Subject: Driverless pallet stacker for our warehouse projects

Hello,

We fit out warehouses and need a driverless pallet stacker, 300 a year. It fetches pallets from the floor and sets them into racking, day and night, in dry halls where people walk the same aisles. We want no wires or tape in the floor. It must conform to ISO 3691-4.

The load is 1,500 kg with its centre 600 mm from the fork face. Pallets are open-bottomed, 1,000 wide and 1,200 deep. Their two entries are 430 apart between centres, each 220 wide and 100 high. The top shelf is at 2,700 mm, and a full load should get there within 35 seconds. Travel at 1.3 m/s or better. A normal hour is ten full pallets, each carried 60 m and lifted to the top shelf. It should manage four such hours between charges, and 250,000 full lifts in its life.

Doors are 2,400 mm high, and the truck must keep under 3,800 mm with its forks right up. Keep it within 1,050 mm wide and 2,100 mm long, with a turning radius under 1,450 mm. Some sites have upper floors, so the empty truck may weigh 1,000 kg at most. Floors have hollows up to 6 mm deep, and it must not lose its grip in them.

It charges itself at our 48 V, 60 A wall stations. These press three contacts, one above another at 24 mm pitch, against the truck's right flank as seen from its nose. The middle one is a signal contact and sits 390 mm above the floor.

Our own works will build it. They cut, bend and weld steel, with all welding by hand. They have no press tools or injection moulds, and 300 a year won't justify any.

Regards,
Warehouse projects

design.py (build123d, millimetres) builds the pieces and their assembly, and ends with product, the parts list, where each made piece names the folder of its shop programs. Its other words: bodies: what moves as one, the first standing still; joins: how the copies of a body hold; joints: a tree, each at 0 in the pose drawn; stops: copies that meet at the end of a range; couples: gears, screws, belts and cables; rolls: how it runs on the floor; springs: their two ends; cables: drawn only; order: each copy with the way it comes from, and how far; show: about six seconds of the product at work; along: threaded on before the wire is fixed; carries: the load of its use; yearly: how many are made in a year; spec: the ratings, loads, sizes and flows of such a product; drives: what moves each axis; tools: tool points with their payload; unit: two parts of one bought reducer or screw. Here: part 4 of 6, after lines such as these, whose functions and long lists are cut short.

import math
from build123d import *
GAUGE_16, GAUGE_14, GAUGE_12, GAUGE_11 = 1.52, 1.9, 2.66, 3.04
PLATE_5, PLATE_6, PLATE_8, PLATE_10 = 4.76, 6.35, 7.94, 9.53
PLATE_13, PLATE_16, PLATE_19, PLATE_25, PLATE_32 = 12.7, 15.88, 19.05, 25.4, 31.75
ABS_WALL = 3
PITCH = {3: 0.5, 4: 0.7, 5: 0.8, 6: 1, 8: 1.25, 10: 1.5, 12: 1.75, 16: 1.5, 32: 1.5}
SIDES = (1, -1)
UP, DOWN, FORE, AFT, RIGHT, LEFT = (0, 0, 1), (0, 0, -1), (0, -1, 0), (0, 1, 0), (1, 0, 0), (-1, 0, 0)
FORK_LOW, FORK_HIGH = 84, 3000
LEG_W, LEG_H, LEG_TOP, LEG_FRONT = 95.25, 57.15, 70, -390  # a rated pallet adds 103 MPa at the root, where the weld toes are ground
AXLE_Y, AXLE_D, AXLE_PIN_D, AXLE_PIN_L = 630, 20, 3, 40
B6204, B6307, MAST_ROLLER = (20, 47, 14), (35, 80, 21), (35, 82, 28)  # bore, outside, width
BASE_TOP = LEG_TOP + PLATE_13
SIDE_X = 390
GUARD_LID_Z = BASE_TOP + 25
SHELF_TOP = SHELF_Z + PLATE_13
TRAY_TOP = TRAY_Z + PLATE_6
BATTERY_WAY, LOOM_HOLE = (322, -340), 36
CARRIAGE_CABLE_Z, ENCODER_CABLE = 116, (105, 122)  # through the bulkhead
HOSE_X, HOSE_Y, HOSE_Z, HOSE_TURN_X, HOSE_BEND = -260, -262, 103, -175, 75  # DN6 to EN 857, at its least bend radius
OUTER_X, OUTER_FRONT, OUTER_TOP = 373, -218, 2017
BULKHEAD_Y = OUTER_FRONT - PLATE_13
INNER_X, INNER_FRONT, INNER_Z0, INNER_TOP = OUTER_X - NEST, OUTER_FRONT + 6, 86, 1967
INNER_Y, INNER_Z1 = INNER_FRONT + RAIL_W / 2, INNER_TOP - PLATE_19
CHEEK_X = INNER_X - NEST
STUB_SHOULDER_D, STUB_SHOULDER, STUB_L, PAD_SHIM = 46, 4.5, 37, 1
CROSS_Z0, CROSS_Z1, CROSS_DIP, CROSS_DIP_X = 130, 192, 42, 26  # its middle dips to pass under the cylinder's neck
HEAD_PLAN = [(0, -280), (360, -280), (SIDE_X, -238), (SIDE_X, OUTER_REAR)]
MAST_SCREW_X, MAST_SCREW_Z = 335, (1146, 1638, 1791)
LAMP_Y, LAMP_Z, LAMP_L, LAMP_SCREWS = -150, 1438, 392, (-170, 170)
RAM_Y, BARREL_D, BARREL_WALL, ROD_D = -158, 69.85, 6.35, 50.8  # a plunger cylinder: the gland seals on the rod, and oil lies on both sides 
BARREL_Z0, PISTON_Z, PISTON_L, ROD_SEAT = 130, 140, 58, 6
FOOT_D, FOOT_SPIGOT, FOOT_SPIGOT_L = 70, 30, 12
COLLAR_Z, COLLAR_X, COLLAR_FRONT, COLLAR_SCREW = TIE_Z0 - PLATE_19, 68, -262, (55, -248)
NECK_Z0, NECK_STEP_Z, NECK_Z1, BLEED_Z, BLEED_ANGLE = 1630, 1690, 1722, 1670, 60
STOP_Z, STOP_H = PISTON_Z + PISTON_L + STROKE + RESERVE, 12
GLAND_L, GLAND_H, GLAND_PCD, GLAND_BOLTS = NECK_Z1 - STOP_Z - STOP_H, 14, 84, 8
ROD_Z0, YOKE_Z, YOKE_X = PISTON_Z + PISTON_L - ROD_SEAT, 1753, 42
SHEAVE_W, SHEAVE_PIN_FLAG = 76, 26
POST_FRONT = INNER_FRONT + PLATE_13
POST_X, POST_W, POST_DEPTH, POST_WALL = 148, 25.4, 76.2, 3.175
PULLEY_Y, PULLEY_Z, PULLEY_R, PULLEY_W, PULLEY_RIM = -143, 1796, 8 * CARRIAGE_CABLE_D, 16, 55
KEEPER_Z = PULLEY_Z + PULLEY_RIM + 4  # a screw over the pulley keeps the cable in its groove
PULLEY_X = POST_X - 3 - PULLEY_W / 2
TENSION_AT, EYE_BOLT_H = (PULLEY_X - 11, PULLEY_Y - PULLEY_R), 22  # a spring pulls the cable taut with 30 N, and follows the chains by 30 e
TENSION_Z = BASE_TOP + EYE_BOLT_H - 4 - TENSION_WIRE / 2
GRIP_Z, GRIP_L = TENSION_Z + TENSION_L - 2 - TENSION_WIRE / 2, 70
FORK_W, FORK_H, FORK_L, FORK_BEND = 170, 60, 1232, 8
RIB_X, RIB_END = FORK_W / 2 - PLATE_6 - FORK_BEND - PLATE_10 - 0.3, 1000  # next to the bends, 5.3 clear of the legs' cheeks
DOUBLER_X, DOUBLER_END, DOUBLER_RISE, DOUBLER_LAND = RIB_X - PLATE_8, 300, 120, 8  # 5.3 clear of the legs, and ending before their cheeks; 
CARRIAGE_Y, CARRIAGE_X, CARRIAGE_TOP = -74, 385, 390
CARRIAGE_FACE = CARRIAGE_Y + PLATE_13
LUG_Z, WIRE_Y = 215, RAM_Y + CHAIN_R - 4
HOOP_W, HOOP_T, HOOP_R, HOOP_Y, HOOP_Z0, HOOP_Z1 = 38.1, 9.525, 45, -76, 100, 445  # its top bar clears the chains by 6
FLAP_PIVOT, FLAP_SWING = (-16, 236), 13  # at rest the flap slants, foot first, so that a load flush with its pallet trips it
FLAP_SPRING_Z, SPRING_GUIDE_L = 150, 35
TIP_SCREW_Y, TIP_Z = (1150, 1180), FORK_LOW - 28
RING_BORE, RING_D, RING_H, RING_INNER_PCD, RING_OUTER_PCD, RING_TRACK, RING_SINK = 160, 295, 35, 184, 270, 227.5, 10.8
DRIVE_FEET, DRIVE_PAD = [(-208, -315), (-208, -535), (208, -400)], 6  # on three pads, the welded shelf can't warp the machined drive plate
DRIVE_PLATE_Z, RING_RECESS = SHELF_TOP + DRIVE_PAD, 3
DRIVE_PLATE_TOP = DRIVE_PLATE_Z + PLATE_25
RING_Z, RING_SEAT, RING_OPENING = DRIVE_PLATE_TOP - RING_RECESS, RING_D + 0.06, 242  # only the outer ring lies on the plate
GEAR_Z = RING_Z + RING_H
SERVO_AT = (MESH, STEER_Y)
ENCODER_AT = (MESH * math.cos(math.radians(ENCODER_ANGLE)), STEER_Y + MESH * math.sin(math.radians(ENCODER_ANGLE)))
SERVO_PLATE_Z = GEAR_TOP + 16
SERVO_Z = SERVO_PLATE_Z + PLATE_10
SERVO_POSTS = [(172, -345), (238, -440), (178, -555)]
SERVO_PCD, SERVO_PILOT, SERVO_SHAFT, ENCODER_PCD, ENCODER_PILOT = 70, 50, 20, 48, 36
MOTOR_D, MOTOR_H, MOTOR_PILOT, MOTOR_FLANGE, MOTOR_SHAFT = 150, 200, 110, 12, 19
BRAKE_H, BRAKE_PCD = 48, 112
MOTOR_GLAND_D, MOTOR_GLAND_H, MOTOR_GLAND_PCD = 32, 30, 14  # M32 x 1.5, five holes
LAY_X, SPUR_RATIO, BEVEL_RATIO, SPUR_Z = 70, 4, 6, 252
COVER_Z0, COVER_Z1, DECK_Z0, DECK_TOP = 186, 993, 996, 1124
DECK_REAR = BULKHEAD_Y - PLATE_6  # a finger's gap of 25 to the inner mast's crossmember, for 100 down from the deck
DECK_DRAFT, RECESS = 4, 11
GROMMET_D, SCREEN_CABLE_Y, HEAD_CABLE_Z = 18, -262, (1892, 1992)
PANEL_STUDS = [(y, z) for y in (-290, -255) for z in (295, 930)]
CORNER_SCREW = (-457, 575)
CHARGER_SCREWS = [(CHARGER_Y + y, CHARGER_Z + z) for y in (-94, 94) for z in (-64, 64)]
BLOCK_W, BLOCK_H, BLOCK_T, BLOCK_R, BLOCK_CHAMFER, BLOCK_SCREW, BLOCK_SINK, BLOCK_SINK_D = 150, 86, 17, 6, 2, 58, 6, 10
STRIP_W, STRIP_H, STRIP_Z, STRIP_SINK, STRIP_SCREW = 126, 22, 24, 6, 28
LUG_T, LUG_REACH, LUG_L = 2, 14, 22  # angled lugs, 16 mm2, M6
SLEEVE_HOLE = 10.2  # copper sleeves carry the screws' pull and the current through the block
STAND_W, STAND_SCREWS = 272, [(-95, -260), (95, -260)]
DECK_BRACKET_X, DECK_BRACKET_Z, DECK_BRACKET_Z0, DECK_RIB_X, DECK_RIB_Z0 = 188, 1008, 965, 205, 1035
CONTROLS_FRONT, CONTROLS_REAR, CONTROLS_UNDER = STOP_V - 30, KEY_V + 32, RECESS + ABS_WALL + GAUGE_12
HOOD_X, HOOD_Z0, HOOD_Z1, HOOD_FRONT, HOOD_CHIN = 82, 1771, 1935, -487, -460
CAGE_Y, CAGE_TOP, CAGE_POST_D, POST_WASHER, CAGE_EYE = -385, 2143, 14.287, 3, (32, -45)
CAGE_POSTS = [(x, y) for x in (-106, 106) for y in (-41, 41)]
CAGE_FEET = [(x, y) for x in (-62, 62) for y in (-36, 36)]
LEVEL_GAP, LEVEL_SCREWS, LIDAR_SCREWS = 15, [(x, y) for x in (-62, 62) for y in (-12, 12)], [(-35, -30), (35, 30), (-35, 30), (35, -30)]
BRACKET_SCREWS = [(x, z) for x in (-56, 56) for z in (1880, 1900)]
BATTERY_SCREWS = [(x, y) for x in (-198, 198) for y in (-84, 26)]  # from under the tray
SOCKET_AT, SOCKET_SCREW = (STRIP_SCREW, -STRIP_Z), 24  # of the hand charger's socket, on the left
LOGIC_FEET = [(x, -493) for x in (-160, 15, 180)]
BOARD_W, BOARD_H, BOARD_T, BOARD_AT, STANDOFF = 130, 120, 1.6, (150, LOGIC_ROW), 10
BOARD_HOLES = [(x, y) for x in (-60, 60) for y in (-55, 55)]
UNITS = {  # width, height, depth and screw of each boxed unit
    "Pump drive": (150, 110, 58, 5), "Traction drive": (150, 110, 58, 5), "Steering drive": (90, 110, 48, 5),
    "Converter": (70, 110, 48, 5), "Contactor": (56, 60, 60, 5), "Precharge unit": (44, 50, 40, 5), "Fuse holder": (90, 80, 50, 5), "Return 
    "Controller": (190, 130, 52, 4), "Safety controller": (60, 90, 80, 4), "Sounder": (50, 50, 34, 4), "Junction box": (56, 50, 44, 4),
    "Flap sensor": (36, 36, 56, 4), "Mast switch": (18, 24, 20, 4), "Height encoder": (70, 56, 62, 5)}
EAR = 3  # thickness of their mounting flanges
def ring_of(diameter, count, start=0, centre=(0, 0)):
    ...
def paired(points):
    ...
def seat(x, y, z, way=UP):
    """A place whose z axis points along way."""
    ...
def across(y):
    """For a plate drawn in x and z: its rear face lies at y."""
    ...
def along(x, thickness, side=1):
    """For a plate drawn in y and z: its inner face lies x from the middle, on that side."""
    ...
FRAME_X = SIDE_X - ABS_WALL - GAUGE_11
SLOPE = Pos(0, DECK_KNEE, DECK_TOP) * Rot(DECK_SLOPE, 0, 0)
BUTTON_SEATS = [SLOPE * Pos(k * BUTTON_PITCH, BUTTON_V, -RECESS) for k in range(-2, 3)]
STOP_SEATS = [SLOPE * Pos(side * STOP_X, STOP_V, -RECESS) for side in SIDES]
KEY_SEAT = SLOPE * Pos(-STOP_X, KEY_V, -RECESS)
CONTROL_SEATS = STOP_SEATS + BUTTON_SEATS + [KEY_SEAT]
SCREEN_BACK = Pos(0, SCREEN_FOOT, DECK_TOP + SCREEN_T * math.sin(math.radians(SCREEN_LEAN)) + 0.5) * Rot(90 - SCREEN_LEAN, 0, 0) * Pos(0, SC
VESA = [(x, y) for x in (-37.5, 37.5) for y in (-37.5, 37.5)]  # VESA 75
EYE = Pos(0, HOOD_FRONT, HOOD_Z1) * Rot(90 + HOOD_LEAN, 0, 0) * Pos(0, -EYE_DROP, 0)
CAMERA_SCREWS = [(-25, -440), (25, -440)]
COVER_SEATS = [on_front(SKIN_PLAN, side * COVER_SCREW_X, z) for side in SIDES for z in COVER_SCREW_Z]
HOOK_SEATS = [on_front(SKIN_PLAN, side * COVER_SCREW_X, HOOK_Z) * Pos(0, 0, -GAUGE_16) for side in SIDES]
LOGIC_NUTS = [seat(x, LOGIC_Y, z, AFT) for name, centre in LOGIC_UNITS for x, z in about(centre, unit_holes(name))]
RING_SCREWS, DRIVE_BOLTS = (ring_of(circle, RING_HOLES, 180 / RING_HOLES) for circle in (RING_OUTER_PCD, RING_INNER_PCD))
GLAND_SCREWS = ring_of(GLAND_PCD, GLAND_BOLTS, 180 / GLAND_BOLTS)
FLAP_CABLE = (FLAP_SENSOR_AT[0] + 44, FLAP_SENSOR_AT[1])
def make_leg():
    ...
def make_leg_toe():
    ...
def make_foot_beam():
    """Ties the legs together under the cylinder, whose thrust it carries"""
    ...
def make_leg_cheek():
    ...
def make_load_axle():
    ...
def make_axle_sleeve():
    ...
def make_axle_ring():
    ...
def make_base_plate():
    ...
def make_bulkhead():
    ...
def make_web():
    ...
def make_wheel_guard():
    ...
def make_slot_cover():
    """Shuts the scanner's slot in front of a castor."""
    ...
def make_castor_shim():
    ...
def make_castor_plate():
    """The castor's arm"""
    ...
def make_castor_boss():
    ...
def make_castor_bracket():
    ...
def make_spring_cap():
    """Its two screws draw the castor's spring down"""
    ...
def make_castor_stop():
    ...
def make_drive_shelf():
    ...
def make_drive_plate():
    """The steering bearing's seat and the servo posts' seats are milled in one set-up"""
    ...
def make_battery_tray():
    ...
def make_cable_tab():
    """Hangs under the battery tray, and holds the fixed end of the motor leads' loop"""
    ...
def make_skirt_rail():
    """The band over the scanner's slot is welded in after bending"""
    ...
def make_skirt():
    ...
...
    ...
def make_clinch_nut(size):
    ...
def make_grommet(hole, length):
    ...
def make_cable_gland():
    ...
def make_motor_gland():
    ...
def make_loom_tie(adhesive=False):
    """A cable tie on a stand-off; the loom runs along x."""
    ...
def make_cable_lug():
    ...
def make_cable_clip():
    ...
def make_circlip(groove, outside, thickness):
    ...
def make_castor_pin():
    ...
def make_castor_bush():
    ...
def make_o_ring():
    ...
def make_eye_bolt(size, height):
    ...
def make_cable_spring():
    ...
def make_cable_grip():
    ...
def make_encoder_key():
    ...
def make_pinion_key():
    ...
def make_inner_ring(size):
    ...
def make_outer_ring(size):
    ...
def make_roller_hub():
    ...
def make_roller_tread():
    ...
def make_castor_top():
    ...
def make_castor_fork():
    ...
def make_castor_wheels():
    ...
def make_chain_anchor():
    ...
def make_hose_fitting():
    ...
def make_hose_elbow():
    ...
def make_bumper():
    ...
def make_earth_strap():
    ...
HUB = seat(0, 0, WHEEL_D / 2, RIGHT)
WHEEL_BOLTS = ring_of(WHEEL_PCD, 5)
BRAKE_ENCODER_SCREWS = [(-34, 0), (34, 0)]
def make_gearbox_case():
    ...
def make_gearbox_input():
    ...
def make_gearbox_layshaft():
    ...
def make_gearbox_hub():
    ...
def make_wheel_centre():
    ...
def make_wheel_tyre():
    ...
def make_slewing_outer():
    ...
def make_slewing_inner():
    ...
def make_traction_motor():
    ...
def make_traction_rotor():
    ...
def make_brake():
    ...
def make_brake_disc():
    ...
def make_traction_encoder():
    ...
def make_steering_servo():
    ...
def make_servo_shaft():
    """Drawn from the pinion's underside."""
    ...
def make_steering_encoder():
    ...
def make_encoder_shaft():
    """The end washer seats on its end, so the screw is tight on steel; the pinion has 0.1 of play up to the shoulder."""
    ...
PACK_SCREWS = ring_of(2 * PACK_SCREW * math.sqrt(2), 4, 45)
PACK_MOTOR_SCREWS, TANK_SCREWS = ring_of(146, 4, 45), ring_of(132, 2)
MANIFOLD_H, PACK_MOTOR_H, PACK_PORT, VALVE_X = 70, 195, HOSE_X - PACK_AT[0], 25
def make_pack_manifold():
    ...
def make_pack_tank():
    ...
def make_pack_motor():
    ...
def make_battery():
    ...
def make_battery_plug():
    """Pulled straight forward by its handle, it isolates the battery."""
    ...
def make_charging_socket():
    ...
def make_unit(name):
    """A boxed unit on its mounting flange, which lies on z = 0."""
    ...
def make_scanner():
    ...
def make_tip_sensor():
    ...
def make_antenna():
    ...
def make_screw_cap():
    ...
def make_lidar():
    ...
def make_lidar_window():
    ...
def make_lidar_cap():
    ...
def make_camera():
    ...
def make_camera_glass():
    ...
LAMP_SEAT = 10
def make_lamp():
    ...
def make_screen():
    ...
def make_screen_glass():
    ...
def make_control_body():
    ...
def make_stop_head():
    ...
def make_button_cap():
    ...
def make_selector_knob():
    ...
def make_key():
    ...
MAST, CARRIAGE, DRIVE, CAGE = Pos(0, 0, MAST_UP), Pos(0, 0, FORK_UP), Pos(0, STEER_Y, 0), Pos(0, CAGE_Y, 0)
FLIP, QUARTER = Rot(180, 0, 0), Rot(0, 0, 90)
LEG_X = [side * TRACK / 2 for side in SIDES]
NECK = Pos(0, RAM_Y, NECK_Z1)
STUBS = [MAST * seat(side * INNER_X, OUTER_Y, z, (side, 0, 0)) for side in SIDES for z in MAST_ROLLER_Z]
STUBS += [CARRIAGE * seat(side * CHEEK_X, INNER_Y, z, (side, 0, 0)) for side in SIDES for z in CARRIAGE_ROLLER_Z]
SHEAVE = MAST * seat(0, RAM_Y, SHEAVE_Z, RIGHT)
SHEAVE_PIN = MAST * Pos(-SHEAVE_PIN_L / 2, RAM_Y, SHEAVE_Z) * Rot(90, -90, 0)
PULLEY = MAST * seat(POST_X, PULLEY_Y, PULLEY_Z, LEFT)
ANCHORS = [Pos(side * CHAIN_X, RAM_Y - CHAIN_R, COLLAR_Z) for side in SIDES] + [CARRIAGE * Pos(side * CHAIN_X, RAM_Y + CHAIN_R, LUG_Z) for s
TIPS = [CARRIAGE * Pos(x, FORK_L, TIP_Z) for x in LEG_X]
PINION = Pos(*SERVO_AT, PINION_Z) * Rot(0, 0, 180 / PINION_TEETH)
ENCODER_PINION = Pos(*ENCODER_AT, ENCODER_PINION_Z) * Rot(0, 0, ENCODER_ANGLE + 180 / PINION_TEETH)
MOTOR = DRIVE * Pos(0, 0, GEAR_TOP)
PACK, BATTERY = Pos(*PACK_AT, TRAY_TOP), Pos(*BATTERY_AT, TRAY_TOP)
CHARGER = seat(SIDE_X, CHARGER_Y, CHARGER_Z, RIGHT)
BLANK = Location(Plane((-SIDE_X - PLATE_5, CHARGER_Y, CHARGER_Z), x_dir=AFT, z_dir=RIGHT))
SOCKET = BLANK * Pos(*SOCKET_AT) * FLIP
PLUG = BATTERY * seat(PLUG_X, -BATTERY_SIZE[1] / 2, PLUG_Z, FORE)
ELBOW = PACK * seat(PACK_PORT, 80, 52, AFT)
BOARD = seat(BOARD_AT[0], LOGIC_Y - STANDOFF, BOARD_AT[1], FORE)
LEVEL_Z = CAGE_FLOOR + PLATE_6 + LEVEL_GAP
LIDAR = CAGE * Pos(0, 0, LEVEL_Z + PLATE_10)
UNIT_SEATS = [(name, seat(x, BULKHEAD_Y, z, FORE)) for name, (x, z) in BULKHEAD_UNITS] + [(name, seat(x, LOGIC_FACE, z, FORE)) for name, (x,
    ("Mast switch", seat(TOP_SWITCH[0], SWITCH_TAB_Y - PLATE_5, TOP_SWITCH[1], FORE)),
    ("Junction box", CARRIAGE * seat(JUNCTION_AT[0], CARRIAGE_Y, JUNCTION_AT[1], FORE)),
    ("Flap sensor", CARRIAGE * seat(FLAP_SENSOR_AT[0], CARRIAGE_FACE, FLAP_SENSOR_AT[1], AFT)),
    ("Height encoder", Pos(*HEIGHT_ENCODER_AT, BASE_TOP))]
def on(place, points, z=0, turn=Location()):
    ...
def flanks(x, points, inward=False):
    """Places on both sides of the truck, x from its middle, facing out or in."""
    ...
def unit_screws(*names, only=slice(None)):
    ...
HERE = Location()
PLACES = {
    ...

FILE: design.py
    "Inner rail left": [MAST * Pos(-INNER_X, INNER_Y, INNER_Z0) * Rot(0, 0, -90)],
    "Mast crossmember": [MAST * across(POST_FRONT)],
    "Mast top": [MAST * Pos(0, 0, INNER_Z1)],
    "Yoke cheek": [MAST * along(YOKE_X, PLATE_16, side) for side in SIDES],
    "Yoke foot": [MAST * Pos(0, RAM_Y, YOKE_Z)],
    "Cable post": [MAST * Pos(POST_X + POST_W / 2, POST_FRONT + POST_DEPTH / 2, CROSS_Z0)],
    "Pulley pin": [PULLEY], "Cable pulley": [PULLEY * Pos(0, 0, 3)], "Pulley circlip": [PULLEY * Pos(0, 0, PULLEY_CLIP_Z + 0.05)],
    "Cable keeper": [MAST * seat(POST_X + POST_W, PULLEY_Y, KEEPER_Z, RIGHT)], "Spring eye": [Pos(*TENSION_AT, BASE_TOP)],

    "Cable spring": [Pos(*TENSION_AT, TENSION_Z)], "Cable grip": [Pos(PULLEY_X, TENSION_AT[1], GRIP_Z)],
    "Roller stub": STUBS,
    "Mast roller inner": [p * Pos(0, 0, STUB_SHOULDER) for p in STUBS],
    "Roller circlip": [p * Pos(0, 0, CLIP_Z + 0.05) for p in STUBS],
    "Pad shim": [p * Pos(0, 0, STUB_L) for p in STUBS],  # sets the side play of the welded frames
    "Thrust pad": [p * Pos(0, 0, STUB_L + PAD_SHIM) for p in STUBS],
    "Sheave": [SHEAVE], "Sheave pin": [SHEAVE_PIN],
    "Sheave pin screw": [SHEAVE_PIN * Pos(0, SHEAVE_PIN_FLAG, 6)],
    "Sheave sleeve": [SHEAVE * Pos(0, 0, B6307[2] - SHEAVE_W / 2)],
    "Sheave ring": [SHEAVE * turn * Pos(0, 0, SHEAVE_W / 2) for turn in (HERE, FLIP)],
    "Sheave bearing inner": [SHEAVE * turn * Pos(0, 0, SHEAVE_W / 2 - B6307[2]) for turn in (HERE, FLIP)],
    "Chain anchor": ANCHORS,
    "Anchor lock nut": [p * Pos(0, 0, PLATE_19) for p in ANCHORS],
    "Anchor nut": [p * FLIP for p in ANCHORS],
    # cylinder
    "Cylinder foot": [Pos(0, RAM_Y, BASE_TOP)], "Foot screw": [seat(0, RAM_Y, LEG_TOP - LEG_H + 0.1, DOWN)],
    "Hose fitting": [seat(-FOOT_D / 2 - 2, RAM_Y, HOSE_Z, LEFT)],
    "Barrel": [Pos(0, RAM_Y, BARREL_Z0)],
    "Cylinder collar": [Pos(0, 0, COLLAR_Z)],
    "Cylinder neck": [Pos(0, RAM_Y, NECK_Z0)], "Bleed screw": [Pos(0, RAM_Y, NECK_Z0) * BLEED * Pos(0, 0, 1)], "Stop ring": [Pos(0, RAM_Y, STOP_Z)],
    "Gland": [NECK], "Gland ring": [NECK * Pos(0, 0, O_RING_Z)], "Rod bush": [NECK * Pos(0, 0, BUSH_TOP - BUSH_L)],
    "Rod seal": [NECK * Pos(0, 0, SEAL_TOP - SEAL_H)],  # the oil holds it against the upper wall
    "Wiper": [NECK * Pos(0, 0, GLAND_H - WIPER_H)],
    "Gland screw": on(NECK, GLAND_SCREWS, GLAND_H),
    "Piston": [MAST * Pos(0, RAM_Y, PISTON_Z)],
    "Guide strip": [MAST * Pos(0, RAM_Y, PISTON_Z + GUIDE_Z + 0.1)],
    "Piston rod": [MAST * Pos(0, RAM_Y, ROD_Z0)],
    "Piston screw": [MAST * seat(0, RAM_Y, PISTON_Z + PISTON_SINK, DOWN)],
    "Rod washer": [MAST * Pos(0, RAM_Y, YOKE_Z + PLATE_19)],
    "Rod screw": [MAST * Pos(0, RAM_Y, YOKE_Z + PLATE_19 + 3)],
    # carriage
    "Carriage plate": [CARRIAGE * across(CARRIAGE_FACE)],
    "Carriage cheek": [CARRIAGE * along(CHEEK_X - PLATE_19, PLATE_19, side) for side in SIDES],
    "Chain lug": [CARRIAGE * Pos(0, 0, LUG_Z)],
    "Fork": [CARRIAGE * Pos(x, 0, FORK_LOW) for x in LEG_X],
    "Fork rib": [CARRIAGE * Pos(x, 0, FORK_LOW) * along(RIB_X, PLATE_10, side) for x in LEG_X for side in SIDES],
    "Heel doubler": [CARRIAGE * Pos(x, 0, FORK_LOW) * along(DOUBLER_X, PLATE_8, side) for x in LEG_X for side in SIDES],
    "Fork lid": [CARRIAGE * Pos(x, AXLE_Y, FORK_LOW - GAUGE_12) for x in LEG_X],
    "Fork shank": [CARRIAGE * Pos(x, 0) * across(0) for x in LEG_X],
    "Backrest": [CARRIAGE * across(HOOP_Y + HOOP_W)],
    "Heel plate": [CARRIAGE * along(CARRIAGE_X, PLATE_10, side) for side in SIDES],
    "Pallet flap": [CARRIAGE * FLAP_REST],
    "Flap pivot": [CARRIAGE * p for p in flanks(CARRIAGE_X + PLATE_10, [FLAP_PIVOT])],
    "Flap spring": [CARRIAGE * seat(0, CARRIAGE_FACE, FLAP_SPRING_Z, AFT)],
    "Spring screw": [CARRIAGE * seat(0, CARRIAGE_FACE + SPRING_GUIDE_L, FLAP_SPRING_Z, AFT)],
    "Spring stud": [CARRIAGE * FLAP_REST * seat(0, GAUGE_12, FLAP_STUD_Z, FORE)],
    "Spring nut": [CARRIAGE * FLAP_REST * seat(0, 0, FLAP_STUD_Z, FORE)],
    "Tip guard": TIPS,
    "Tip sensor": [p * seat(0, -PLATE_5, 0, AFT) for p in TIPS],
    "Tip sensor screw": [p * seat(x, -0.1, 0, AFT) for p in TIPS for x in (-26, 26)],
    "Tip screw": [p * s for p in TIPS for s in flanks(FORK_W / 2 - 0.1, [(y - FORK_L, 0) for y in TIP_SCREW_Y])],
    # drive unit
    "Drive plate": [Pos(0, 0, DRIVE_PLATE_Z)], "Drive pad": on(HERE, DRIVE_FEET, SHELF_TOP), "Drive plate screw": on(HERE, DRIVE_FEET, DRIVE_PLATE_TOP),
    "Slewing ring outer": [DRIVE * Pos(0, 0, RING_Z)],
    "Slewing screw": on(DRIVE, RING_SCREWS, GEAR_Z - RING_SINK),
    "Gearbox case": [DRIVE], "Gearbox input": [DRIVE], "Gearbox layshaft": [DRIVE * Pos(LAY_X, 0)], "Gearbox hub": [DRIVE * HUB],
    "Wheel bolt": on(DRIVE * HUB, WHEEL_BOLTS, -4, FLIP),
    "Steering gear": [DRIVE * Pos(0, 0, GEAR_Z)],
    "Traction motor": [MOTOR],
    "Drive bolt": on(MOTOR, DRIVE_BOLTS, MOTOR_FLANGE),
    "Brake": [MOTOR * Pos(0, 0, MOTOR_H)],
    "Brake screw": on(MOTOR, ring_of(BRAKE_PCD, 3, 90), MOTOR_H + BRAKE_H),
    "Traction encoder": [MOTOR * Pos(0, 0, MOTOR_H + BRAKE_H)],
    "Traction encoder screw": on(MOTOR, BRAKE_ENCODER_SCREWS, MOTOR_H + BRAKE_H + EAR),
    "Servo post": on(HERE, SERVO_POSTS, DRIVE_PLATE_TOP),
    "Servo plate": [Pos(0, 0, SERVO_PLATE_Z)],
    "Servo post washer": on(HERE, SERVO_POSTS, SERVO_Z), "Servo post screw": on(HERE, SERVO_POSTS, SERVO_Z + 4),
    "Steering servo": [Pos(*SERVO_AT, SERVO_Z)],
    "Servo screw": on(Pos(*SERVO_AT), ring_of(SERVO_PCD, 4, 45), SERVO_PLATE_Z, FLIP),
    "Steering pinion": [PINION], "Pinion washer": [PINION * FLIP], "Pinion screw": [PINION * FLIP * Pos(0, 0, 2)],
    "Steering encoder": [Pos(*ENCODER_AT, SERVO_Z)],
    "Steering encoder screw": on(Pos(*ENCODER_AT), ring_of(ENCODER_PCD, 3), SERVO_PLATE_Z, FLIP),
    "Encoder pinion": [ENCODER_PINION], "Encoder washer": [ENCODER_PINION * FLIP], "Encoder shaft screw": [ENCODER_PINION * FLIP * Pos(0, 0, 1.5)],
    # power and logic
    "Pack manifold": [PACK], "Hose elbow": [ELBOW], "Pack screw": on(PACK, PACK_SCREWS, 12),
    "Tank screw": on(PACK, TANK_SCREWS, 12), "Pack motor screw": on(PACK, PACK_MOTOR_SCREWS, MANIFOLD_H + 10),
    "Battery": [BATTERY], "Battery screw": on(BATTERY, BATTERY_SCREWS, -PLATE_6, FLIP), "Battery plug": [PLUG],
    "Logic panel": [HERE], "Logic nut": LOGIC_NUTS, "Logic panel screw": on(HERE, LOGIC_FEET, TRAY_TOP + GAUGE_11),
    "IO board": [BOARD], "Board standoff": on(BOARD, BOARD_HOLES, -STANDOFF), "Board screw": on(BOARD, BOARD_HOLES, BOARD_T),
    **{name: [place for unit, place in UNIT_SEATS if unit == name] for name in UNITS},
    "Power unit screw": unit_screws("Pump drive", "Traction drive", "Steering drive", "Converter", "Contactor", "Precharge unit", "Fuse holder", "Return post"),
    "Logic unit screw": unit_screws("Controller", "Safety controller"), "Sounder screw": unit_screws("Sounder"),
    "Switch screw": unit_screws("Mast switch"),
    "Carriage unit screw": unit_screws("Junction box", "Flap sensor"),
    "Height encoder screw": unit_screws("Height encoder"),
    # covers
    "Front cover": [HERE], "Corner panel right": [HERE], "Corner panel left": [HERE], "Mast cover right": [HERE], "Mast cover left": [HERE],
    "Cover screw": COVER_SEATS, "Cover hook": [p * Location(Plane((0, GAUGE_11 / 2, 0), x_dir=DOWN, z_dir=FORE)) for p in HOOK_SEATS],
    "Corner screw": flanks(SIDE_X, [CORNER_SCREW]),
    "Side panel right": [HERE], "Side panel left": [HERE],
    "Panel stud": flanks(SIDE_X + GAUGE_14, PANEL_STUDS, True), "Panel nut": flanks(FRAME_X, PANEL_STUDS, True),
    "Mast cover screw": on(across(OUTER_FRONT), paired([(MAST_SCREW_X, z) for z in MAST_SCREW_Z]), GAUGE_14),
    "Lamp": flanks(SIDE_X, [(LAMP_Y, LAMP_Z)]),
    "Lamp nut": flanks(SIDE_X - GAUGE_14, [(LAMP_Y, LAMP_Z + z) for z in LAMP_SCREWS], True),
    "Lamp screw": flanks(SIDE_X + LAMP_SEAT, [(LAMP_Y, LAMP_Z + z) for z in LAMP_SCREWS]),
    "Charging plate": [CHARGER], "Blank plate": [BLANK], "Charging socket": [SOCKET], "Socket screw": on(SOCKET, paired([(SOCKET_SCREW, 0)]), 4),
    "Charging plate screw": flanks(SIDE_X + PLATE_5, CHARGER_SCREWS),
    "Charging block": [CHARGER * Pos(0, 0, PLATE_5)],
    "Block washer": on(CHARGER, paired([(BLOCK_SCREW, 0)]), PLATE_5 + BLOCK_T - BLOCK_SINK),
    "Block screw": on(CHARGER, paired([(BLOCK_SCREW, 0)]), PLATE_5 + BLOCK_T - BLOCK_SINK + 0.8),
    "Contact strip": on(CHARGER, [(0, STRIP_Z), (0, -STRIP_Z)], PLATE_5 + BLOCK_T - STRIP_SINK),
    "Pilot strip": [CHARGER * Pos(0, 0, PLATE_5 + BLOCK_T - STRIP_SINK)], "Pilot screw": [CHARGER * Pos(0, 0, PLATE_5) * FLIP],
    "Contact sleeve": on(CHARGER, STRIP_SCREWS, PLATE_5),
    "Cable lug": on(CHARGER, LUG_SCREWS, PLATE_5, FLIP), "Lug screw": on(CHARGER, LUG_SCREWS, PLATE_5 - LUG_T - 1.6, FLIP),
    "Contact washer": on(CHARGER, BARE_SCREWS, PLATE_5, FLIP) + on(CHARGER, LUG_SCREWS, PLATE_5 - LUG_T, FLIP), "Contact screw": on(CHARGER, BARE_SCREWS, PLATE_5 - 1.6, FLIP),
    # deck
    "Deck": [HERE], "Deck bracket": [HERE], "Deck spacer": [across(BULKHEAD_Y)], "Deck rib": [along(DECK_RIB_X, PLATE_5, side) for side in SIDES], "Control plate": [SLOPE * Pos(0, 0, -CONTROLS_UNDER)],
    "Screen stand": [HERE], "Screen": [SCREEN_BACK],
    "Screen screw": on(SCREEN_BACK, VESA, -GAUGE_11, FLIP),
    "Stand screw": on(HERE, STAND_SCREWS, DECK_TOP - ABS_WALL - PLATE_5, FLIP),
    "Deck nut": on(HERE, STAND_SCREWS, DECK_TOP + GAUGE_11) + on(across(DECK_REAR), paired([(DECK_BRACKET_X, DECK_BRACKET_Z)]), PLATE_5),
    "Deck screw": [seat(side * DECK_BRACKET_X, OUTER_FRONT - 0.1, DECK_BRACKET_Z, AFT) for side in SIDES],
    "Antenna": [seat(side * 304, -275, DECK_TOP - ABS_WALL, DOWN) for side in SIDES],
    "Stop button": STOP_SEATS, "Push button": BUTTON_SEATS[:3:2], "Reset button": BUTTON_SEATS[1:2], "Selector": BUTTON_SEATS[3:], "Key switch": [KEY_SEAT],
    "Button nut": [p * Pos(0, 0, RECESS - CONTROLS_UNDER) * FLIP for p in CONTROL_SEATS],
    "Grommet": [seat(0, SCREEN_CABLE_Y, DECK_TOP - ABS_WALL - PLATE_5, DOWN), seat(0, HEAD_PLAN[0][1], HEAD_CABLE_Z[1], FORE)],
    "Long grommet": [seat(0, HEAD_PLAN[0][1] - PLATE_6, HEAD_CABLE_Z[0], FORE), *on(across(BULKHEAD_Y), [ENCODER_CABLE]), *on(CARRIAGE * across(CARRIAGE_Y), [FLAP_CABLE])],
    # sensor head
    "Sensor bracket": [HERE], "Camera": [HERE], "Hood": [HERE],
    "Bracket screw": on(across(HEAD_PLAN[0][1]), BRACKET_SCREWS, PLATE_6),
    "Camera screw": on(HERE, CAMERA_SCREWS, HOOD_Z1 - GAUGE_14 - 0.1),
    "Hood cheek": [along(HOOD_X - GAUGE_14, GAUGE_14, side) for side in SIDES],
    "Cage riser": on(CAGE, paired([(CAGE_FEET[-1][0], 0)]), HOOD_Z1),
    "Cage floor": [CAGE * Pos(0, 0, CAGE_FLOOR)],
    "Cage screw": on(CAGE, CAGE_FEET, CAGE_FLOOR + PLATE_6),
    "Cage post": on(CAGE, CAGE_POSTS, CAGE_FLOOR + PLATE_6),
    "Post screw": on(CAGE, CAGE_POSTS, CAGE_FLOOR, FLIP),
    "Cage roof": [CAGE * Pos(0, 0, CAGE_TOP - PLATE_5)], "Post washer": on(CAGE, CAGE_POSTS, CAGE_TOP - PLATE_5 - POST_WASHER),
    "Cage eye": on(CAGE, [CAGE_EYE], CAGE_FLOOR, FLIP * Rot(0, 0, 90)), "Hood rim": [EYE],
    "Roof screw": on(CAGE, CAGE_POSTS, CAGE_TOP - 0.1),
    "Levelling nut": on(CAGE, LEVEL_SCREWS, LEVEL_Z, FLIP) + on(CAGE, LEVEL_SCREWS, CAGE_FLOOR + PLATE_6 + 4.7, FLIP),  # one clamps the plate, one locks the screw
    "Levelling plate": [CAGE * Pos(0, 0, LEVEL_Z)],
    "Levelling screw": on(LIDAR, LEVEL_SCREWS),
    "Lidar": [LIDAR], "Lidar screw": on(LIDAR, LIDAR_SCREWS, -PLATE_10, FLIP),
}
SAME_PLACE = {
    "Roller tread": "Roller hub", "Roller bearing outer": "Roller bearing inner", "Mast roller": "Mast roller inner", "Sheave bearing outer": "Sheave bearing inner",
    "Slewing ring inner": "Slewing ring outer", "Wheel centre": "Gearbox hub", "Wheel tyre": "Gearbox hub", "Traction rotor": "Traction motor", "Brake disc": "Brake",
    "Servo shaft": "Steering pinion", "Pinion key": "Steering pinion", "Encoder shaft": "Encoder pinion", "Encoder key": "Encoder pinion", "Pack tank": "Pack manifold", "Pack motor": "Pack manifold",
    "Spring guide": "Flap spring", "Screw cap": "Corner screw", "Screen glass": "Screen", "Stop head": "Stop button", "Button cap": "Push button", "Reset cap": "Reset button", "Selector knob": "Selector", "Key": "Key switch",
    "Camera glass": "Camera", "Lidar window": "Lidar", "Lidar cap": "Lidar"}
PLACES.update({name: PLACES[other] for name, other in SAME_PLACE.items()})


def placed(name, piece):
    return [place * piece for place in PLACES[name]]


if __name__ == "__main__":
    assembly = Compound(children=[
        *placed("Leg", make_leg()),  # Leg
        *placed("Leg toe", make_leg_toe()),  # Leg toe
        *placed("Leg cheek", make_leg_cheek()),  # Leg cheek
        *placed("Foot beam", make_foot_beam()),  # Foot beam
        *placed("Base plate", make_base_plate()),  # Base plate
        *placed("Bulkhead", make_bulkhead()),  # Bulkhead
        *placed("Web", make_web()),  # Web
        *placed("Castor plate", make_castor_plate()),  # Castor plate
        *placed("Castor boss", make_castor_boss()),  # Castor boss
        *placed("Castor bush", make_castor_bush()),  # Castor bush
        *placed("Castor bracket", make_castor_bracket()),  # Castor bracket
        *placed("Castor pin", make_castor_pin()),  # Castor pin
        *placed("Castor circlip", make_circlip(19, 23.4, 1.2)),  # Castor circlip
        *placed("Castor spring", make_castor_spring()),  # Castor spring
        *placed("Castor stop", make_castor_stop()),  # Castor stop
        *placed("Spring cap", make_spring_cap()),  # Spring cap
        *placed("Castor stop screw", make_cap_screw(8, 25)),  # Castor stop screw
        *placed("Spring cap screw", make_cap_screw(8, 25)),  # Spring cap screw
        *placed("Drive shelf", make_drive_shelf()),  # Drive shelf
        *placed("Battery tray", make_battery_tray()),  # Battery tray
        *placed("Cable tab", make_cable_tab()),  # Cable tab
        *placed("Motor gland", make_motor_gland()),  # Motor gland
        *placed("Gland nut", make_nut(MOTOR_GLAND_D, 38, 5)),  # Gland nut
        *placed("Loom tie", make_loom_tie()),  # Loom tie
        *placed("Wall tie", make_loom_tie(adhesive=True)),  # Wall tie
        *placed("Skirt", make_skirt()),  # Skirt
        *placed("Skirt rail", make_skirt_rail()),  # Skirt rail
        *placed("Body frame", make_body_frame()),  # Body frame
        *placed("Frame nut", make_clinch_nut(5)),  # Frame nut
        *placed("Wheel guard", make_wheel_guard()),  # Wheel guard
        *placed("Slot cover", make_slot_cover()),  # Slot cover
        *placed("Wheel guard screw", make_button_screw(5, 10)),  # Wheel guard screw
        *placed("Shelf grommet", make_grommet(LOOM_HOLE, PLATE_13)),  # Shelf grommet
        *placed("Tray grommet", make_grommet(LOOM_HOLE, PLATE_6)),  # Tray grommet
        *placed("Cable gland", make_cable_gland()),  # Cable gland
        *placed("Cable clip", make_cable_clip()),  # Cable clip
        *placed("Guard wall", make_guard_wall()),  # Guard wall
        *placed("Guard lid", make_guard_lid()),  # Guard lid
        *placed("Lid spacer", make_sleeve(5.3, 10, GUARD_LID_Z - BASE_TOP)),  # Lid spacer
        *placed("Lid screw", make_button_screw(5, 35)),  # Lid screw
        *placed("Scanner", make_scanner()),  # Scanner
        *placed("Scanner screw", make_cap_screw(4, 12)),  # Scanner screw
        *placed("Bumper", make_bumper()),  # Bumper
        *placed("Earth strap", make_earth_strap()),  # Earth strap
        *placed("Strap screw", make_button_screw(5, 10)),  # Strap screw
        *placed("Load axle", make_load_axle()),  # Load axle
        *placed("Axle pin", make_sleeve(1.8, AXLE_PIN_D + 0.04, AXLE_PIN_L)),  # Axle pin
        *placed("Axle sleeve", make_axle_sleeve()),  # Axle sleeve
        *placed("Axle ring", make_axle_ring()),  # Axle ring
        *placed("Roller hub", make_roller_hub()),  # Roller hub
        *placed("Roller bearing inner", make_inner_ring(B6204)),  # Roller bearing inner
        *placed("Castor top", make_castor_top()),  # Castor top
        *placed("Castor fork", make_castor_fork()),  # Castor fork
        *placed("Castor wheels", make_castor_wheels()),  # Castor wheels
        *placed("Castor shim", make_castor_shim()),  # Castor shim
        *placed("Castor screw", make_hex_bolt(10, 25, 16, 6.4)),  # Castor screw
        *placed("Outer rail right", make_outer_rail_right()),  # Outer rail right
        *placed("Outer rail left", make_outer_rail_left()),  # Outer rail left
        *placed("Head", make_head()),  # Head
        *placed("Head rib", make_head_rib()),  # Head rib
        *placed("Cross tie", make_cross_tie()),  # Cross tie
        *placed("Tie strut", make_tie_strut()),  # Tie strut
        *placed("Switch tab", make_switch_tab()),  # Switch tab
        *placed("Tie washer", make_sleeve(8.4, 21, 4)),  # Tie washer
        *placed("Tie screw", make_cap_screw(8, 40)),  # Tie screw
        *placed("Inner rail right", make_inner_rail_right()),  # Inner rail right
        *placed("Inner rail left", make_inner_rail_left()),  # Inner rail left
        *placed("Mast crossmember", make_mast_crossmember()),  # Mast crossmember
        *placed("Mast top", make_mast_top()),  # Mast top
        *placed("Yoke cheek", make_yoke_cheek()),  # Yoke cheek
        *placed("Yoke foot", make_yoke_foot()),  # Yoke foot
        *placed("Cable post", make_cable_post()),  # Cable post
        *placed("Pulley pin", make_pulley_pin()),  # Pulley pin
        *placed("Cable pulley", make_cable_pulley()),  # Cable pulley
        *placed("Pulley circlip", make_circlip(11.5, 16, 1)),  # Pulley circlip
        *placed("Cable keeper", make_hex_bolt(6, 45, 10, 4)),  # Cable keeper
        *placed("Spring eye", make_eye_bolt(5, EYE_BOLT_H)),  # Spring eye
        *placed("Cable spring", make_cable_spring()),  # Cable spring
        *placed("Cable grip", make_cable_grip()),  # Cable grip
        *placed("Roller stub", make_roller_stub()),  # Roller stub
        *placed("Mast roller inner", make_inner_ring(MAST_ROLLER)),  # Mast roller inner
        *placed("Roller circlip", make_circlip(33, 42, 1.5)),  # Roller circlip
        *placed("Pad shim", make_sleeve(10, 22, PAD_SHIM)),  # Pad shim
        *placed("Thrust pad", make_thrust_pad()),  # Thrust pad
        *placed("Sheave", make_sheave()),  # Sheave
        *placed("Sheave pin", make_sheave_pin()),  # Sheave pin
        *placed("Sheave pin screw", make_cap_screw(6, 16)),  # Sheave pin screw
        *placed("Sheave sleeve", make_sheave_sleeve()),  # Sheave sleeve
        *placed("Sheave ring", make_sheave_ring()),  # Sheave ring
        *placed("Sheave bearing inner", make_inner_ring(B6307)),  # Sheave bearing inner
        *placed("Chain anchor", make_chain_anchor()),  # Chain anchor
        *placed("Anchor lock nut", make_nut(12, 18, 10.8)),  # Anchor lock nut
        *placed("Anchor nut", make_nut(12, 18, 10.8)),  # Anchor nut
        *placed("Cylinder foot", make_cylinder_foot()),  # Cylinder foot
        *placed("Foot screw", make_countersunk_screw(8, 70)),  # Foot screw
        *placed("Hose fitting", make_hose_fitting()),  # Hose fitting
        *placed("Barrel", make_barrel()),  # Barrel
        *placed("Cylinder neck", make_cylinder_neck()),  # Cylinder neck
        *placed("Stop ring", make_stop_ring()),  # Stop ring
        *placed("Bleed screw", make_hex_bolt(6, 8, 8, 6)),  # Bleed screw
        *placed("Cylinder collar", make_cylinder_collar()),  # Cylinder collar
        *placed("Gland", make_gland()),  # Gland
        *placed("Gland ring", make_o_ring()),  # Gland ring
        *placed("Rod bush", make_sleeve(ROD_D + 0.1, BUSH_D, BUSH_L)),  # Rod bush
        *placed("Rod seal", make_sleeve(ROD_D - 1, SEAL_D + 0.6, SEAL_H)),  # Rod seal
        *placed("Wiper", make_sleeve(ROD_D - 1.2, SEAL_D + 0.3, WIPER_H)),  # Wiper
        *placed("Gland screw", make_cap_screw(6, 25)),  # Gland screw
        *placed("Piston", make_piston()),  # Piston
        *placed("Guide strip", make_sleeve(2 * GUIDE_R, 2 * GUIDE_R + 3.1, GUIDE_H - 0.2)),  # Guide strip
        *placed("Piston rod", make_piston_rod()),  # Piston rod
        *placed("Piston screw", make_cap_screw(12, 40)),  # Piston screw
        *placed("Rod washer", make_sleeve(13, 37, 3)),  # Rod washer
        *placed("Rod screw", make_cap_screw(12, 40)),  # Rod screw
        *placed("Carriage plate", make_carriage_plate()),  # Carriage plate
        *placed("Carriage cheek", make_carriage_cheek()),  # Carriage cheek
        *placed("Chain lug", make_chain_lug()),  # Chain lug
        *placed("Fork", make_fork()),  # Fork
        *placed("Fork lid", make_fork_lid()),  # Fork lid
        *placed("Fork rib", make_fork_rib()),  # Fork rib
        *placed("Heel doubler", make_heel_doubler()),  # Heel doubler
        *placed("Fork shank", make_fork_shank()),  # Fork shank
        *placed("Backrest", make_backrest()),  # Backrest
        *placed("Heel plate", make_heel_plate()),  # Heel plate
        *placed("Pallet flap", make_pallet_flap()),  # Pallet flap
        *placed("Flap pivot", make_shoulder_screw()),  # Flap pivot
        *placed("Flap spring", make_flap_spring()),  # Flap spring
        *placed("Spring screw", make_cap_screw(8, 45)),  # Spring screw
        *placed("Spring stud", make_stud(6, 12)),  # Spring stud
        *placed("Spring nut", make_nut(6, 10, 5.2)),  # Spring nut
        *placed("Tip guard", make_tip_guard()),  # Tip guard
        *placed("Tip sensor", make_tip_sensor()),  # Tip sensor
        *placed("Tip sensor screw", make_countersunk_screw(4, 12)),  # Tip sensor screw
        *placed("Tip screw", make_countersunk_screw(4, 12)),  # Tip screw
        *placed("Drive plate", make_drive_plate()),  # Drive plate

        *placed("Drive pad", make_sleeve(13, 30, DRIVE_PAD)),  # Drive pad
        *placed("Drive plate screw", make_cap_screw(12, 45)),  # Drive plate screw
        *placed("Slewing ring outer", make_slewing_outer()),  # Slewing ring outer
        *placed("Slewing screw", make_cap_screw(10, 40)),  # Slewing screw
        *placed("Gearbox case", make_gearbox_case()),  # Gearbox case
        *placed("Gearbox input", make_gearbox_input()),  # Gearbox input
        *placed("Gearbox layshaft", make_gearbox_layshaft()),  # Gearbox layshaft
        *placed("Gearbox hub", make_gearbox_hub()),  # Gearbox hub
        *placed("Wheel bolt", make_cap_screw(10, 25)),  # Wheel bolt
        *placed("Steering gear", make_steering_gear()),  # Steering gear
        *placed("Traction motor", make_traction_motor()),  # Traction motor
        *placed("Drive bolt", make_cap_screw(10, 90)),  # Drive bolt
        *placed("Brake", make_brake()),  # Brake
        *placed("Brake screw", make_cap_screw(6, 60)),  # Brake screw
        *placed("Traction encoder", make_traction_encoder()),  # Traction encoder
        *placed("Traction encoder screw", make_cap_screw(4, 10)),  # Traction encoder screw
        *placed("Servo post", make_servo_post()),  # Servo post
        *placed("Servo plate", make_servo_plate()),  # Servo plate
        *placed("Servo post washer", make_sleeve(8.4, 21, 4)),  # Servo post washer
        *placed("Servo post screw", make_cap_screw(8, 110)),  # Servo post screw
        *placed("Steering servo", make_steering_servo()),  # Steering servo
        *placed("Servo screw", make_cap_screw(6, 20)),  # Servo screw
        *placed("Steering pinion", make_steering_pinion()),  # Steering pinion
        *placed("Pinion washer", make_sleeve(6.4, 26, 2)),  # Pinion washer
        *placed("Pinion screw", make_cap_screw(6, 16)),  # Pinion screw
        *placed("Steering encoder", make_steering_encoder()),  # Steering encoder
        *placed("Steering encoder screw", make_cap_screw(4, 16)),  # Steering encoder screw
        *placed("Encoder pinion", make_encoder_pinion()),  # Encoder pinion
        *placed("Encoder key", make_encoder_key()),  # Encoder key
        *placed("Encoder washer", make_sleeve(4.3, 16, 1.5)),  # Encoder washer
        *placed("Encoder shaft screw", make_cap_screw(4, 10)),  # Encoder shaft screw
        *placed("Pack manifold", make_pack_manifold()),  # Pack manifold
        *placed("Hose elbow", make_hose_elbow()),  # Hose elbow
        *placed("Pack screw", make_cap_screw(6, 20)),  # Pack screw
        *placed("Tank screw", make_cap_screw(5, 20)),  # Tank screw
        *placed("Pack motor screw", make_cap_screw(6, 20)),  # Pack motor screw
        *placed("Battery", make_battery()),  # Battery
        *placed("Battery plug", make_battery_plug()),  # Battery plug
        *placed("Battery screw", make_cap_screw(8, 16)),  # Battery screw
        *placed("Logic panel", make_logic_panel()),  # Logic panel
        *placed("Logic nut", make_clinch_nut(4)),  # Logic nut
        *placed("Logic panel screw", make_cap_screw(6, 10)),  # Logic panel screw
        *placed("IO board", make_io_board()),  # IO board
        *placed("Board standoff", make_sleeve(3, 4.2, STANDOFF)),  # Board standoff
        *placed("Board screw", make_cap_screw(3, 6)),  # Board screw
        *placed("Pump drive", make_unit("Pump drive")),  # Pump drive
        *placed("Traction drive", make_unit("Traction drive")),  # Traction drive
        *placed("Steering drive", make_unit("Steering drive")),  # Steering drive
        *placed("Converter", make_unit("Converter")),  # Converter
        *placed("Contactor", make_unit("Contactor")),  # Contactor
        *placed("Precharge unit", make_unit("Precharge unit")),  # Precharge unit
        *placed("Fuse holder", make_unit("Fuse holder")),  # Fuse holder
        *placed("Return post", make_unit("Return post")),  # Return post
        *placed("Controller", make_unit("Controller")),  # Controller
        *placed("Safety controller", make_unit("Safety controller")),  # Safety controller
        *placed("Sounder", make_unit("Sounder")),  # Sounder
        *placed("Junction box", make_unit("Junction box")),  # Junction box
        *placed("Flap sensor", make_unit("Flap sensor")),  # Flap sensor
        *placed("Mast switch", make_unit("Mast switch")),  # Mast switch
        *placed("Height encoder", make_unit("Height encoder")),  # Height encoder
        *placed("Power unit screw", make_cap_screw(5, 12)),  # Power unit screw
        *placed("Logic unit screw", make_cap_screw(4, 10)),  # Logic unit screw
        *placed("Sounder screw", make_cap_screw(4, 10)),  # Sounder screw
        *placed("Switch screw", make_cap_screw(4, 8)),  # Switch screw
        *placed("Carriage unit screw", make_cap_screw(4, 10)),  # Carriage unit screw
        *placed("Height encoder screw", make_cap_screw(5, 12)),  # Height encoder screw
        *placed("Front cover", make_front_cover()),  # Front cover
        *placed("Cover hook", make_cover_hook()),  # Cover hook
        *placed("Corner panel right", make_corner_panel_right()),  # Corner panel right
        *placed("Corner panel left", make_corner_panel_left()),  # Corner panel left
        *placed("Mast cover right", make_mast_cover_right()),  # Mast cover right
        *placed("Mast cover left", make_mast_cover_left()),  # Mast cover left
        *placed("Cover screw", make_button_screw(5, 8)),  # Cover screw
        *placed("Corner screw", make_button_screw(5, 10)),  # Corner screw
        *placed("Screw cap", make_screw_cap()),  # Screw cap
        *placed("Side panel right", make_side_panel_right()),  # Side panel right
        *placed("Side panel left", make_side_panel_left()),  # Side panel left
        *placed("Panel stud", make_stud(5, 16)),  # Panel stud
        *placed("Panel nut", make_lock_nut()),  # Panel nut
        *placed("Mast cover screw", make_button_screw(5, 8)),  # Mast cover screw
        *placed("Lamp", make_lamp()),  # Lamp
        *placed("Lamp nut", make_clinch_nut(4)),  # Lamp nut
        *placed("Lamp screw", make_button_screw(4, 16)),  # Lamp screw
        *placed("Charging plate", make_charging_plate()),  # Charging plate
        *placed("Blank plate", make_blank_plate()),  # Blank plate
        *placed("Charging socket", make_charging_socket()),  # Charging socket
        *placed("Socket screw", make_button_screw(4, 8)),  # Socket screw
        *placed("Charging plate screw", make_button_screw(5, 16)),  # Charging plate screw
        *placed("Charging block", make_charging_block()),  # Charging block
        *placed("Block washer", make_sleeve(4.3, 9, 0.8)),  # Block washer
        *placed("Block screw", make_cap_screw(4, 16)),  # Block screw
        *placed("Contact strip", make_contact_strip()),  # Contact strip
        *placed("Pilot strip", make_pilot_strip()),  # Pilot strip
        *placed("Pilot screw", make_cap_screw(4, 16)),  # Pilot screw
        *placed("Contact sleeve", make_sleeve(6.4, SLEEVE_HOLE - 0.2, BLOCK_T - STRIP_SINK)),  # Contact sleeve
        *placed("Contact washer", make_sleeve(6.4, 12, 1.6)),  # Contact washer
        *placed("Contact screw", make_cap_screw(6, 20)),  # Contact screw
        *placed("Cable lug", make_cable_lug()),  # Cable lug
        *placed("Lug screw", make_cap_screw(6, 22)),  # Lug screw
        *placed("Deck", make_deck()),  # Deck
        *placed("Deck bracket", make_deck_bracket()),  # Deck bracket
        *placed("Deck spacer", make_deck_spacer()),  # Deck spacer
        *placed("Deck rib", make_deck_rib()),  # Deck rib
        *placed("Control plate", make_control_plate()),  # Control plate
        *placed("Screen stand", make_screen_stand()),  # Screen stand
        *placed("Screen", make_screen()),  # Screen
        *placed("Screen screw", make_button_screw(4, 10)),  # Screen screw
        *placed("Stand screw", make_button_screw(5, 16)),  # Stand screw
        *placed("Deck nut", make_clinch_nut(5)),  # Deck nut
        *placed("Deck screw", make_countersunk_screw(5, 30)),  # Deck screw
        *placed("Antenna", make_antenna()),  # Antenna
        *placed("Stop button", make_control_body()),  # Stop button
        *placed("Push button", make_control_body()),  # Push button
        *placed("Reset button", make_control_body()),  # Reset button
        *placed("Selector", make_control_body()),  # Selector
        *placed("Key switch", make_control_body()),  # Key switch
        *placed("Button nut", make_nut(22, 26, 5)),  # Button nut
        *placed("Grommet", make_grommet(GROMMET_D, PLATE_6)),  # Grommet
        *placed("Long grommet", make_grommet(GROMMET_D, PLATE_13)),  # Long grommet
        *placed("Sensor bracket", make_sensor_bracket()),  # Sensor bracket
        *placed("Camera", make_camera()),  # Camera
        *placed("Hood", make_hood()),  # Hood
        *placed("Bracket screw", make_cap_screw(6, 16)),  # Bracket screw
        *placed("Camera screw", make_countersunk_screw(4, 12)),  # Camera screw
        *placed("Hood cheek", make_hood_cheek()),  # Hood cheek
        *placed("Hood rim", make_hood_rim()),  # Hood rim
        *placed("Cage riser", make_cage_riser()),  # Cage riser
        *placed("Cage floor", make_cage_floor()),  # Cage floor
        *placed("Cage screw", make_cap_screw(6, 35)),  # Cage screw
        *placed("Cage post", make_cage_post()),  # Cage post
        *placed("Post screw", make_cap_screw(6, 16)),  # Post screw
        *placed("Cage roof", make_cage_roof()),  # Cage roof
        *placed("Post washer", make_sleeve(5.3, 18, POST_WASHER)),  # Post washer
        *placed("Cage eye", make_eye_bolt(4, 17)),  # Cage eye
        *placed("Roof screw", make_countersunk_screw(5, 16)),  # Roof screw
        *placed("Levelling nut", make_nut(5, 8, 4.7)),  # Levelling nut
        *placed("Levelling plate", make_levelling_plate()),  # Levelling plate
        *placed("Levelling screw", make_hex_bolt(5, 35, 8, 3.5)),  # Levelling screw
        *placed("Lidar", make_lidar()),  # Lidar
        *placed("Lidar screw", make_cap_screw(4, 16)),  # Lidar screw
        *placed("Roller tread", make_roller_tread()),  # Roller tread
        *placed("Roller bearing outer", make_outer_ring(B6204)),  # Roller bearing outer
        *placed("Mast roller", make_outer_ring(MAST_ROLLER)),  # Mast roller
        *placed("Sheave bearing outer", make_outer_ring(B6307)),  # Sheave bearing outer
        *placed("Slewing ring inner", make_slewing_inner()),  # Slewing ring inner
        *placed("Wheel centre", make_wheel_centre()),  # Wheel centre
        *placed("Wheel tyre", make_wheel_tyre()),  # Wheel tyre
        *placed("Traction rotor", make_traction_rotor()),  # Traction rotor
        *placed("Brake disc", make_brake_disc()),  # Brake disc
        *placed("Servo shaft", make_servo_shaft()),  # Servo shaft
        *placed("Pinion key", make_pinion_key()),  # Pinion key
        *placed("Encoder shaft", make_encoder_shaft()),  # Encoder shaft
        *placed("Pack tank", make_pack_tank()),  # Pack tank
        *placed("Pack motor", make_pack_motor()),  # Pack motor
        *placed("Spring guide", make_sleeve(8.4, 14, SPRING_GUIDE_L)),  # Spring guide
        *placed("Screen glass", make_screen_glass()),  # Screen glass
        *placed("Stop head", make_stop_head()),  # Stop head
        *placed("Button cap", make_button_cap()),  # Button cap
        *placed("Reset cap", make_button_cap()),  # Reset cap
        *placed("Selector knob", make_selector_knob()),  # Selector knob
        *placed("Key", make_key()),  # Key
        *placed("Camera glass", make_camera_glass()),  # Camera glass
        *placed("Lidar window", make_lidar_window()),  # Lidar window
        *placed("Lidar cap", make_lidar_cap()),  # Lidar cap
    ])


# ================================================================ the product
def copies(*names):
    return [f"{name}-{k + 1}" for name in names for k in range(len(PLACES[name]))]


def some(name, *numbers):
    return [f"{name}-{k}" for k in numbers]


def spot(place, x=0, y=0, z=0):
    return tuple((place * Pos(x, y, z)).position)


def axis_of(place):
    return [round(v, 6) for v in Plane(place).z_dir]


def female(size, points, z0, z1):
    return [{"male": False, "d": size, "pitch": PITCH[size], "from": [x, y, z0], "to": [x, y, z1]} for x, y in points]


def male(size, pitch, z0, z1):
    return [{"male": True, "d": size, "pitch": pitch, "from": [0, 0, z0], "to": [0, 0, z1]}]


def unit(title, **parts):
    """The parts of one bought unit: each with its material, finish, grams and threads."""
    return {name.replace("_", " "): {"bought": title, **dict(zip(("material", "finish", "grams", "threads"), facts))} for name, facts in parts.items()}


MADE = {  # material and finish
    "Leg": ("structural steel S355", "#3a3b3d paint"), "Leg toe": ("structural steel S355", "#3a3b3d paint"), "Foot beam": ("structural steel S355", "#3a3b3d paint"),
    "Wheel guard": ("steel DC01", "#454647 paint"), "Castor shim": ("steel DC01", "zinc steel"), "Leg cheek": ("structural steel S355", "#3a3b3d paint"),
    "Base plate": ("structural steel S355", "#3a3b3d paint"), "Bulkhead": ("structural steel S355", "#3a3b3d paint"),
    "Web": ("structural steel S355", "#3a3b3d paint"), "Castor plate": ("structural steel S355", "#3a3b3d paint"),
    "Drive shelf": ("structural steel S355", "#3a3b3d paint"), "Battery tray": ("structural steel S355", "#3a3b3d paint"),
    "Skirt": ("mild steel S235", "#3a3b3d paint"), "Skirt rail": ("mild steel S235", "#3a3b3d paint"), "Body frame": ("mild steel S235", "#3a3b3d paint"),
    "Guard wall": ("mild steel S235", "#3a3b3d paint"), "Guard lid": ("mild steel S235", "#3a3b3d paint"),
    "Load axle": ("steel C45", "blackened steel"),
    "Axle sleeve": ("free-cutting steel 11SMnPb30", "blackened steel"), "Axle ring": ("free-cutting steel 11SMnPb30", "blackened steel"),
    "Outer rail right": ("structural steel S355", "#3a3b3d paint"), "Outer rail left": ("structural steel S355", "#3a3b3d paint"),
    "Head": ("mild steel S235", "#3a3b3d paint"), "Head rib": ("structural steel S355", "#3a3b3d paint"), "Tie strut": ("structural steel S355", "#3a3b3d paint"),
    "Cross tie": ("structural steel S355", "#454647 paint"), "Switch tab": ("mild steel S235", "#454647 paint"),
    "Inner rail right": ("structural steel S355", "#2a2b2c paint"), "Inner rail left": ("structural steel S355", "#2a2b2c paint"),
    "Mast crossmember": ("structural steel S355", "#2a2b2c paint"), "Mast top": ("structural steel S355", "#2a2b2c paint"),
    "Yoke cheek": ("structural steel S355", "#2a2b2c paint"), "Yoke foot": ("structural steel S355", "#2a2b2c paint"),
    "Cable post": ("mild steel S235", "#2a2b2c paint"), "Pulley pin": ("structural steel S355", "steel"), "Cable pulley": ("acetal (POM)", "black plastic"),
    "Roller stub": ("structural steel S355", "steel"), "Thrust pad": ("acetal (POM)", "white plastic"), "Sheave": ("steel C45", "blackened steel"),
    "Sheave pin": ("alloy steel 42CrMo4", "blackened steel"), "Sheave sleeve": ("free-cutting steel 11SMnPb30", "blackened steel"),
    "Sheave ring": ("free-cutting steel 11SMnPb30", "blackened steel"), "Cylinder foot": ("structural steel S355", "#3a3b3d paint"),
    "Barrel": ("structural steel S355", "#3a3b3d paint"), "Cylinder collar": ("structural steel S355", "#3a3b3d paint"), "Gland": ("ductile iron", "blackened steel"),
    "Piston": ("ductile iron", "cast iron"), "Piston rod": ("hardened shaft steel", "chrome"), "Carriage plate": ("structural steel S355", "#454647 paint"),
    "Carriage cheek": ("structural steel S355", "#454647 paint"), "Chain lug": ("structural steel S355", "#454647 paint"),
    "Fork": ("structural steel S355", "#555657 paint"), "Fork rib": ("structural steel S355", "#555657 paint"), "Fork shank": ("structural steel S355", "#454647 paint"),
    "Backrest": ("mild steel S235", "#454647 paint"), "Heel plate": ("structural steel S355", "#454647 paint"), "Pallet flap": ("steel DC01", "#454647 paint"),
    "Flap spring": ("stainless steel 304", "stainless steel"), "Tip guard": ("mild steel S235", "#3a3b3d paint"),
    "Steering gear": ("alloy steel 42CrMo4", "blackened steel"), "Steering pinion": ("alloy steel 42CrMo4", "blackened steel"),
    "Encoder pinion": ("acetal (POM)", "white plastic"), "Servo post": ("free-cutting steel 11SMnPb30", "zinc steel"),
    "Servo plate": ("structural steel S355", "zinc steel"), "Logic panel": ("aluminium 5052-H32", "aluminium"), "IO board": ("FR4", "green"),
    "Front cover": ("steel DC01", "#555657 paint"), "Corner panel right": ("ABS", "#e9e9ea plastic"), "Corner panel left": ("ABS", "#e9e9ea plastic"),
    "Mast cover right": ("steel DC01", "#555657 paint"), "Mast cover left": ("steel DC01", "#555657 paint"), "Side panel right": ("steel DC01", "#555657 paint"),
    "Side panel left": ("steel DC01", "#555657 paint"), "Charging plate": ("mild steel S235", "#454647 paint"), "Blank plate": ("mild steel S235", "#454647 paint"),
    "Charging block": ("acetal (POM)", "#2c2c2d plastic"), "Contact strip": ("copper", "nickel"), "Deck": ("ABS", "#3c3d3f plastic"),
    "Deck bracket": ("mild steel S235", "#3a3b3d paint"), "Deck rib": ("mild steel S235", "#3a3b3d paint"), "Control plate": ("mild steel S235", "#3a3b3d paint"),
    "Screen stand": ("steel DC01", "#2a2b2c paint"), "Sensor bracket": ("mild steel S235", "#161617 paint"), "Hood": ("steel DC01", "#161617 paint"),
    "Hood cheek": ("steel DC01", "#161617 paint"), "Cage riser": ("aluminium 6061-T6", "#2a2b2c anodised"),
    "Cage floor": ("aluminium 6061-T6", "#2a2b2c anodised"), "Cage post": ("aluminium 6061-T6", "#2a2b2c anodised"),
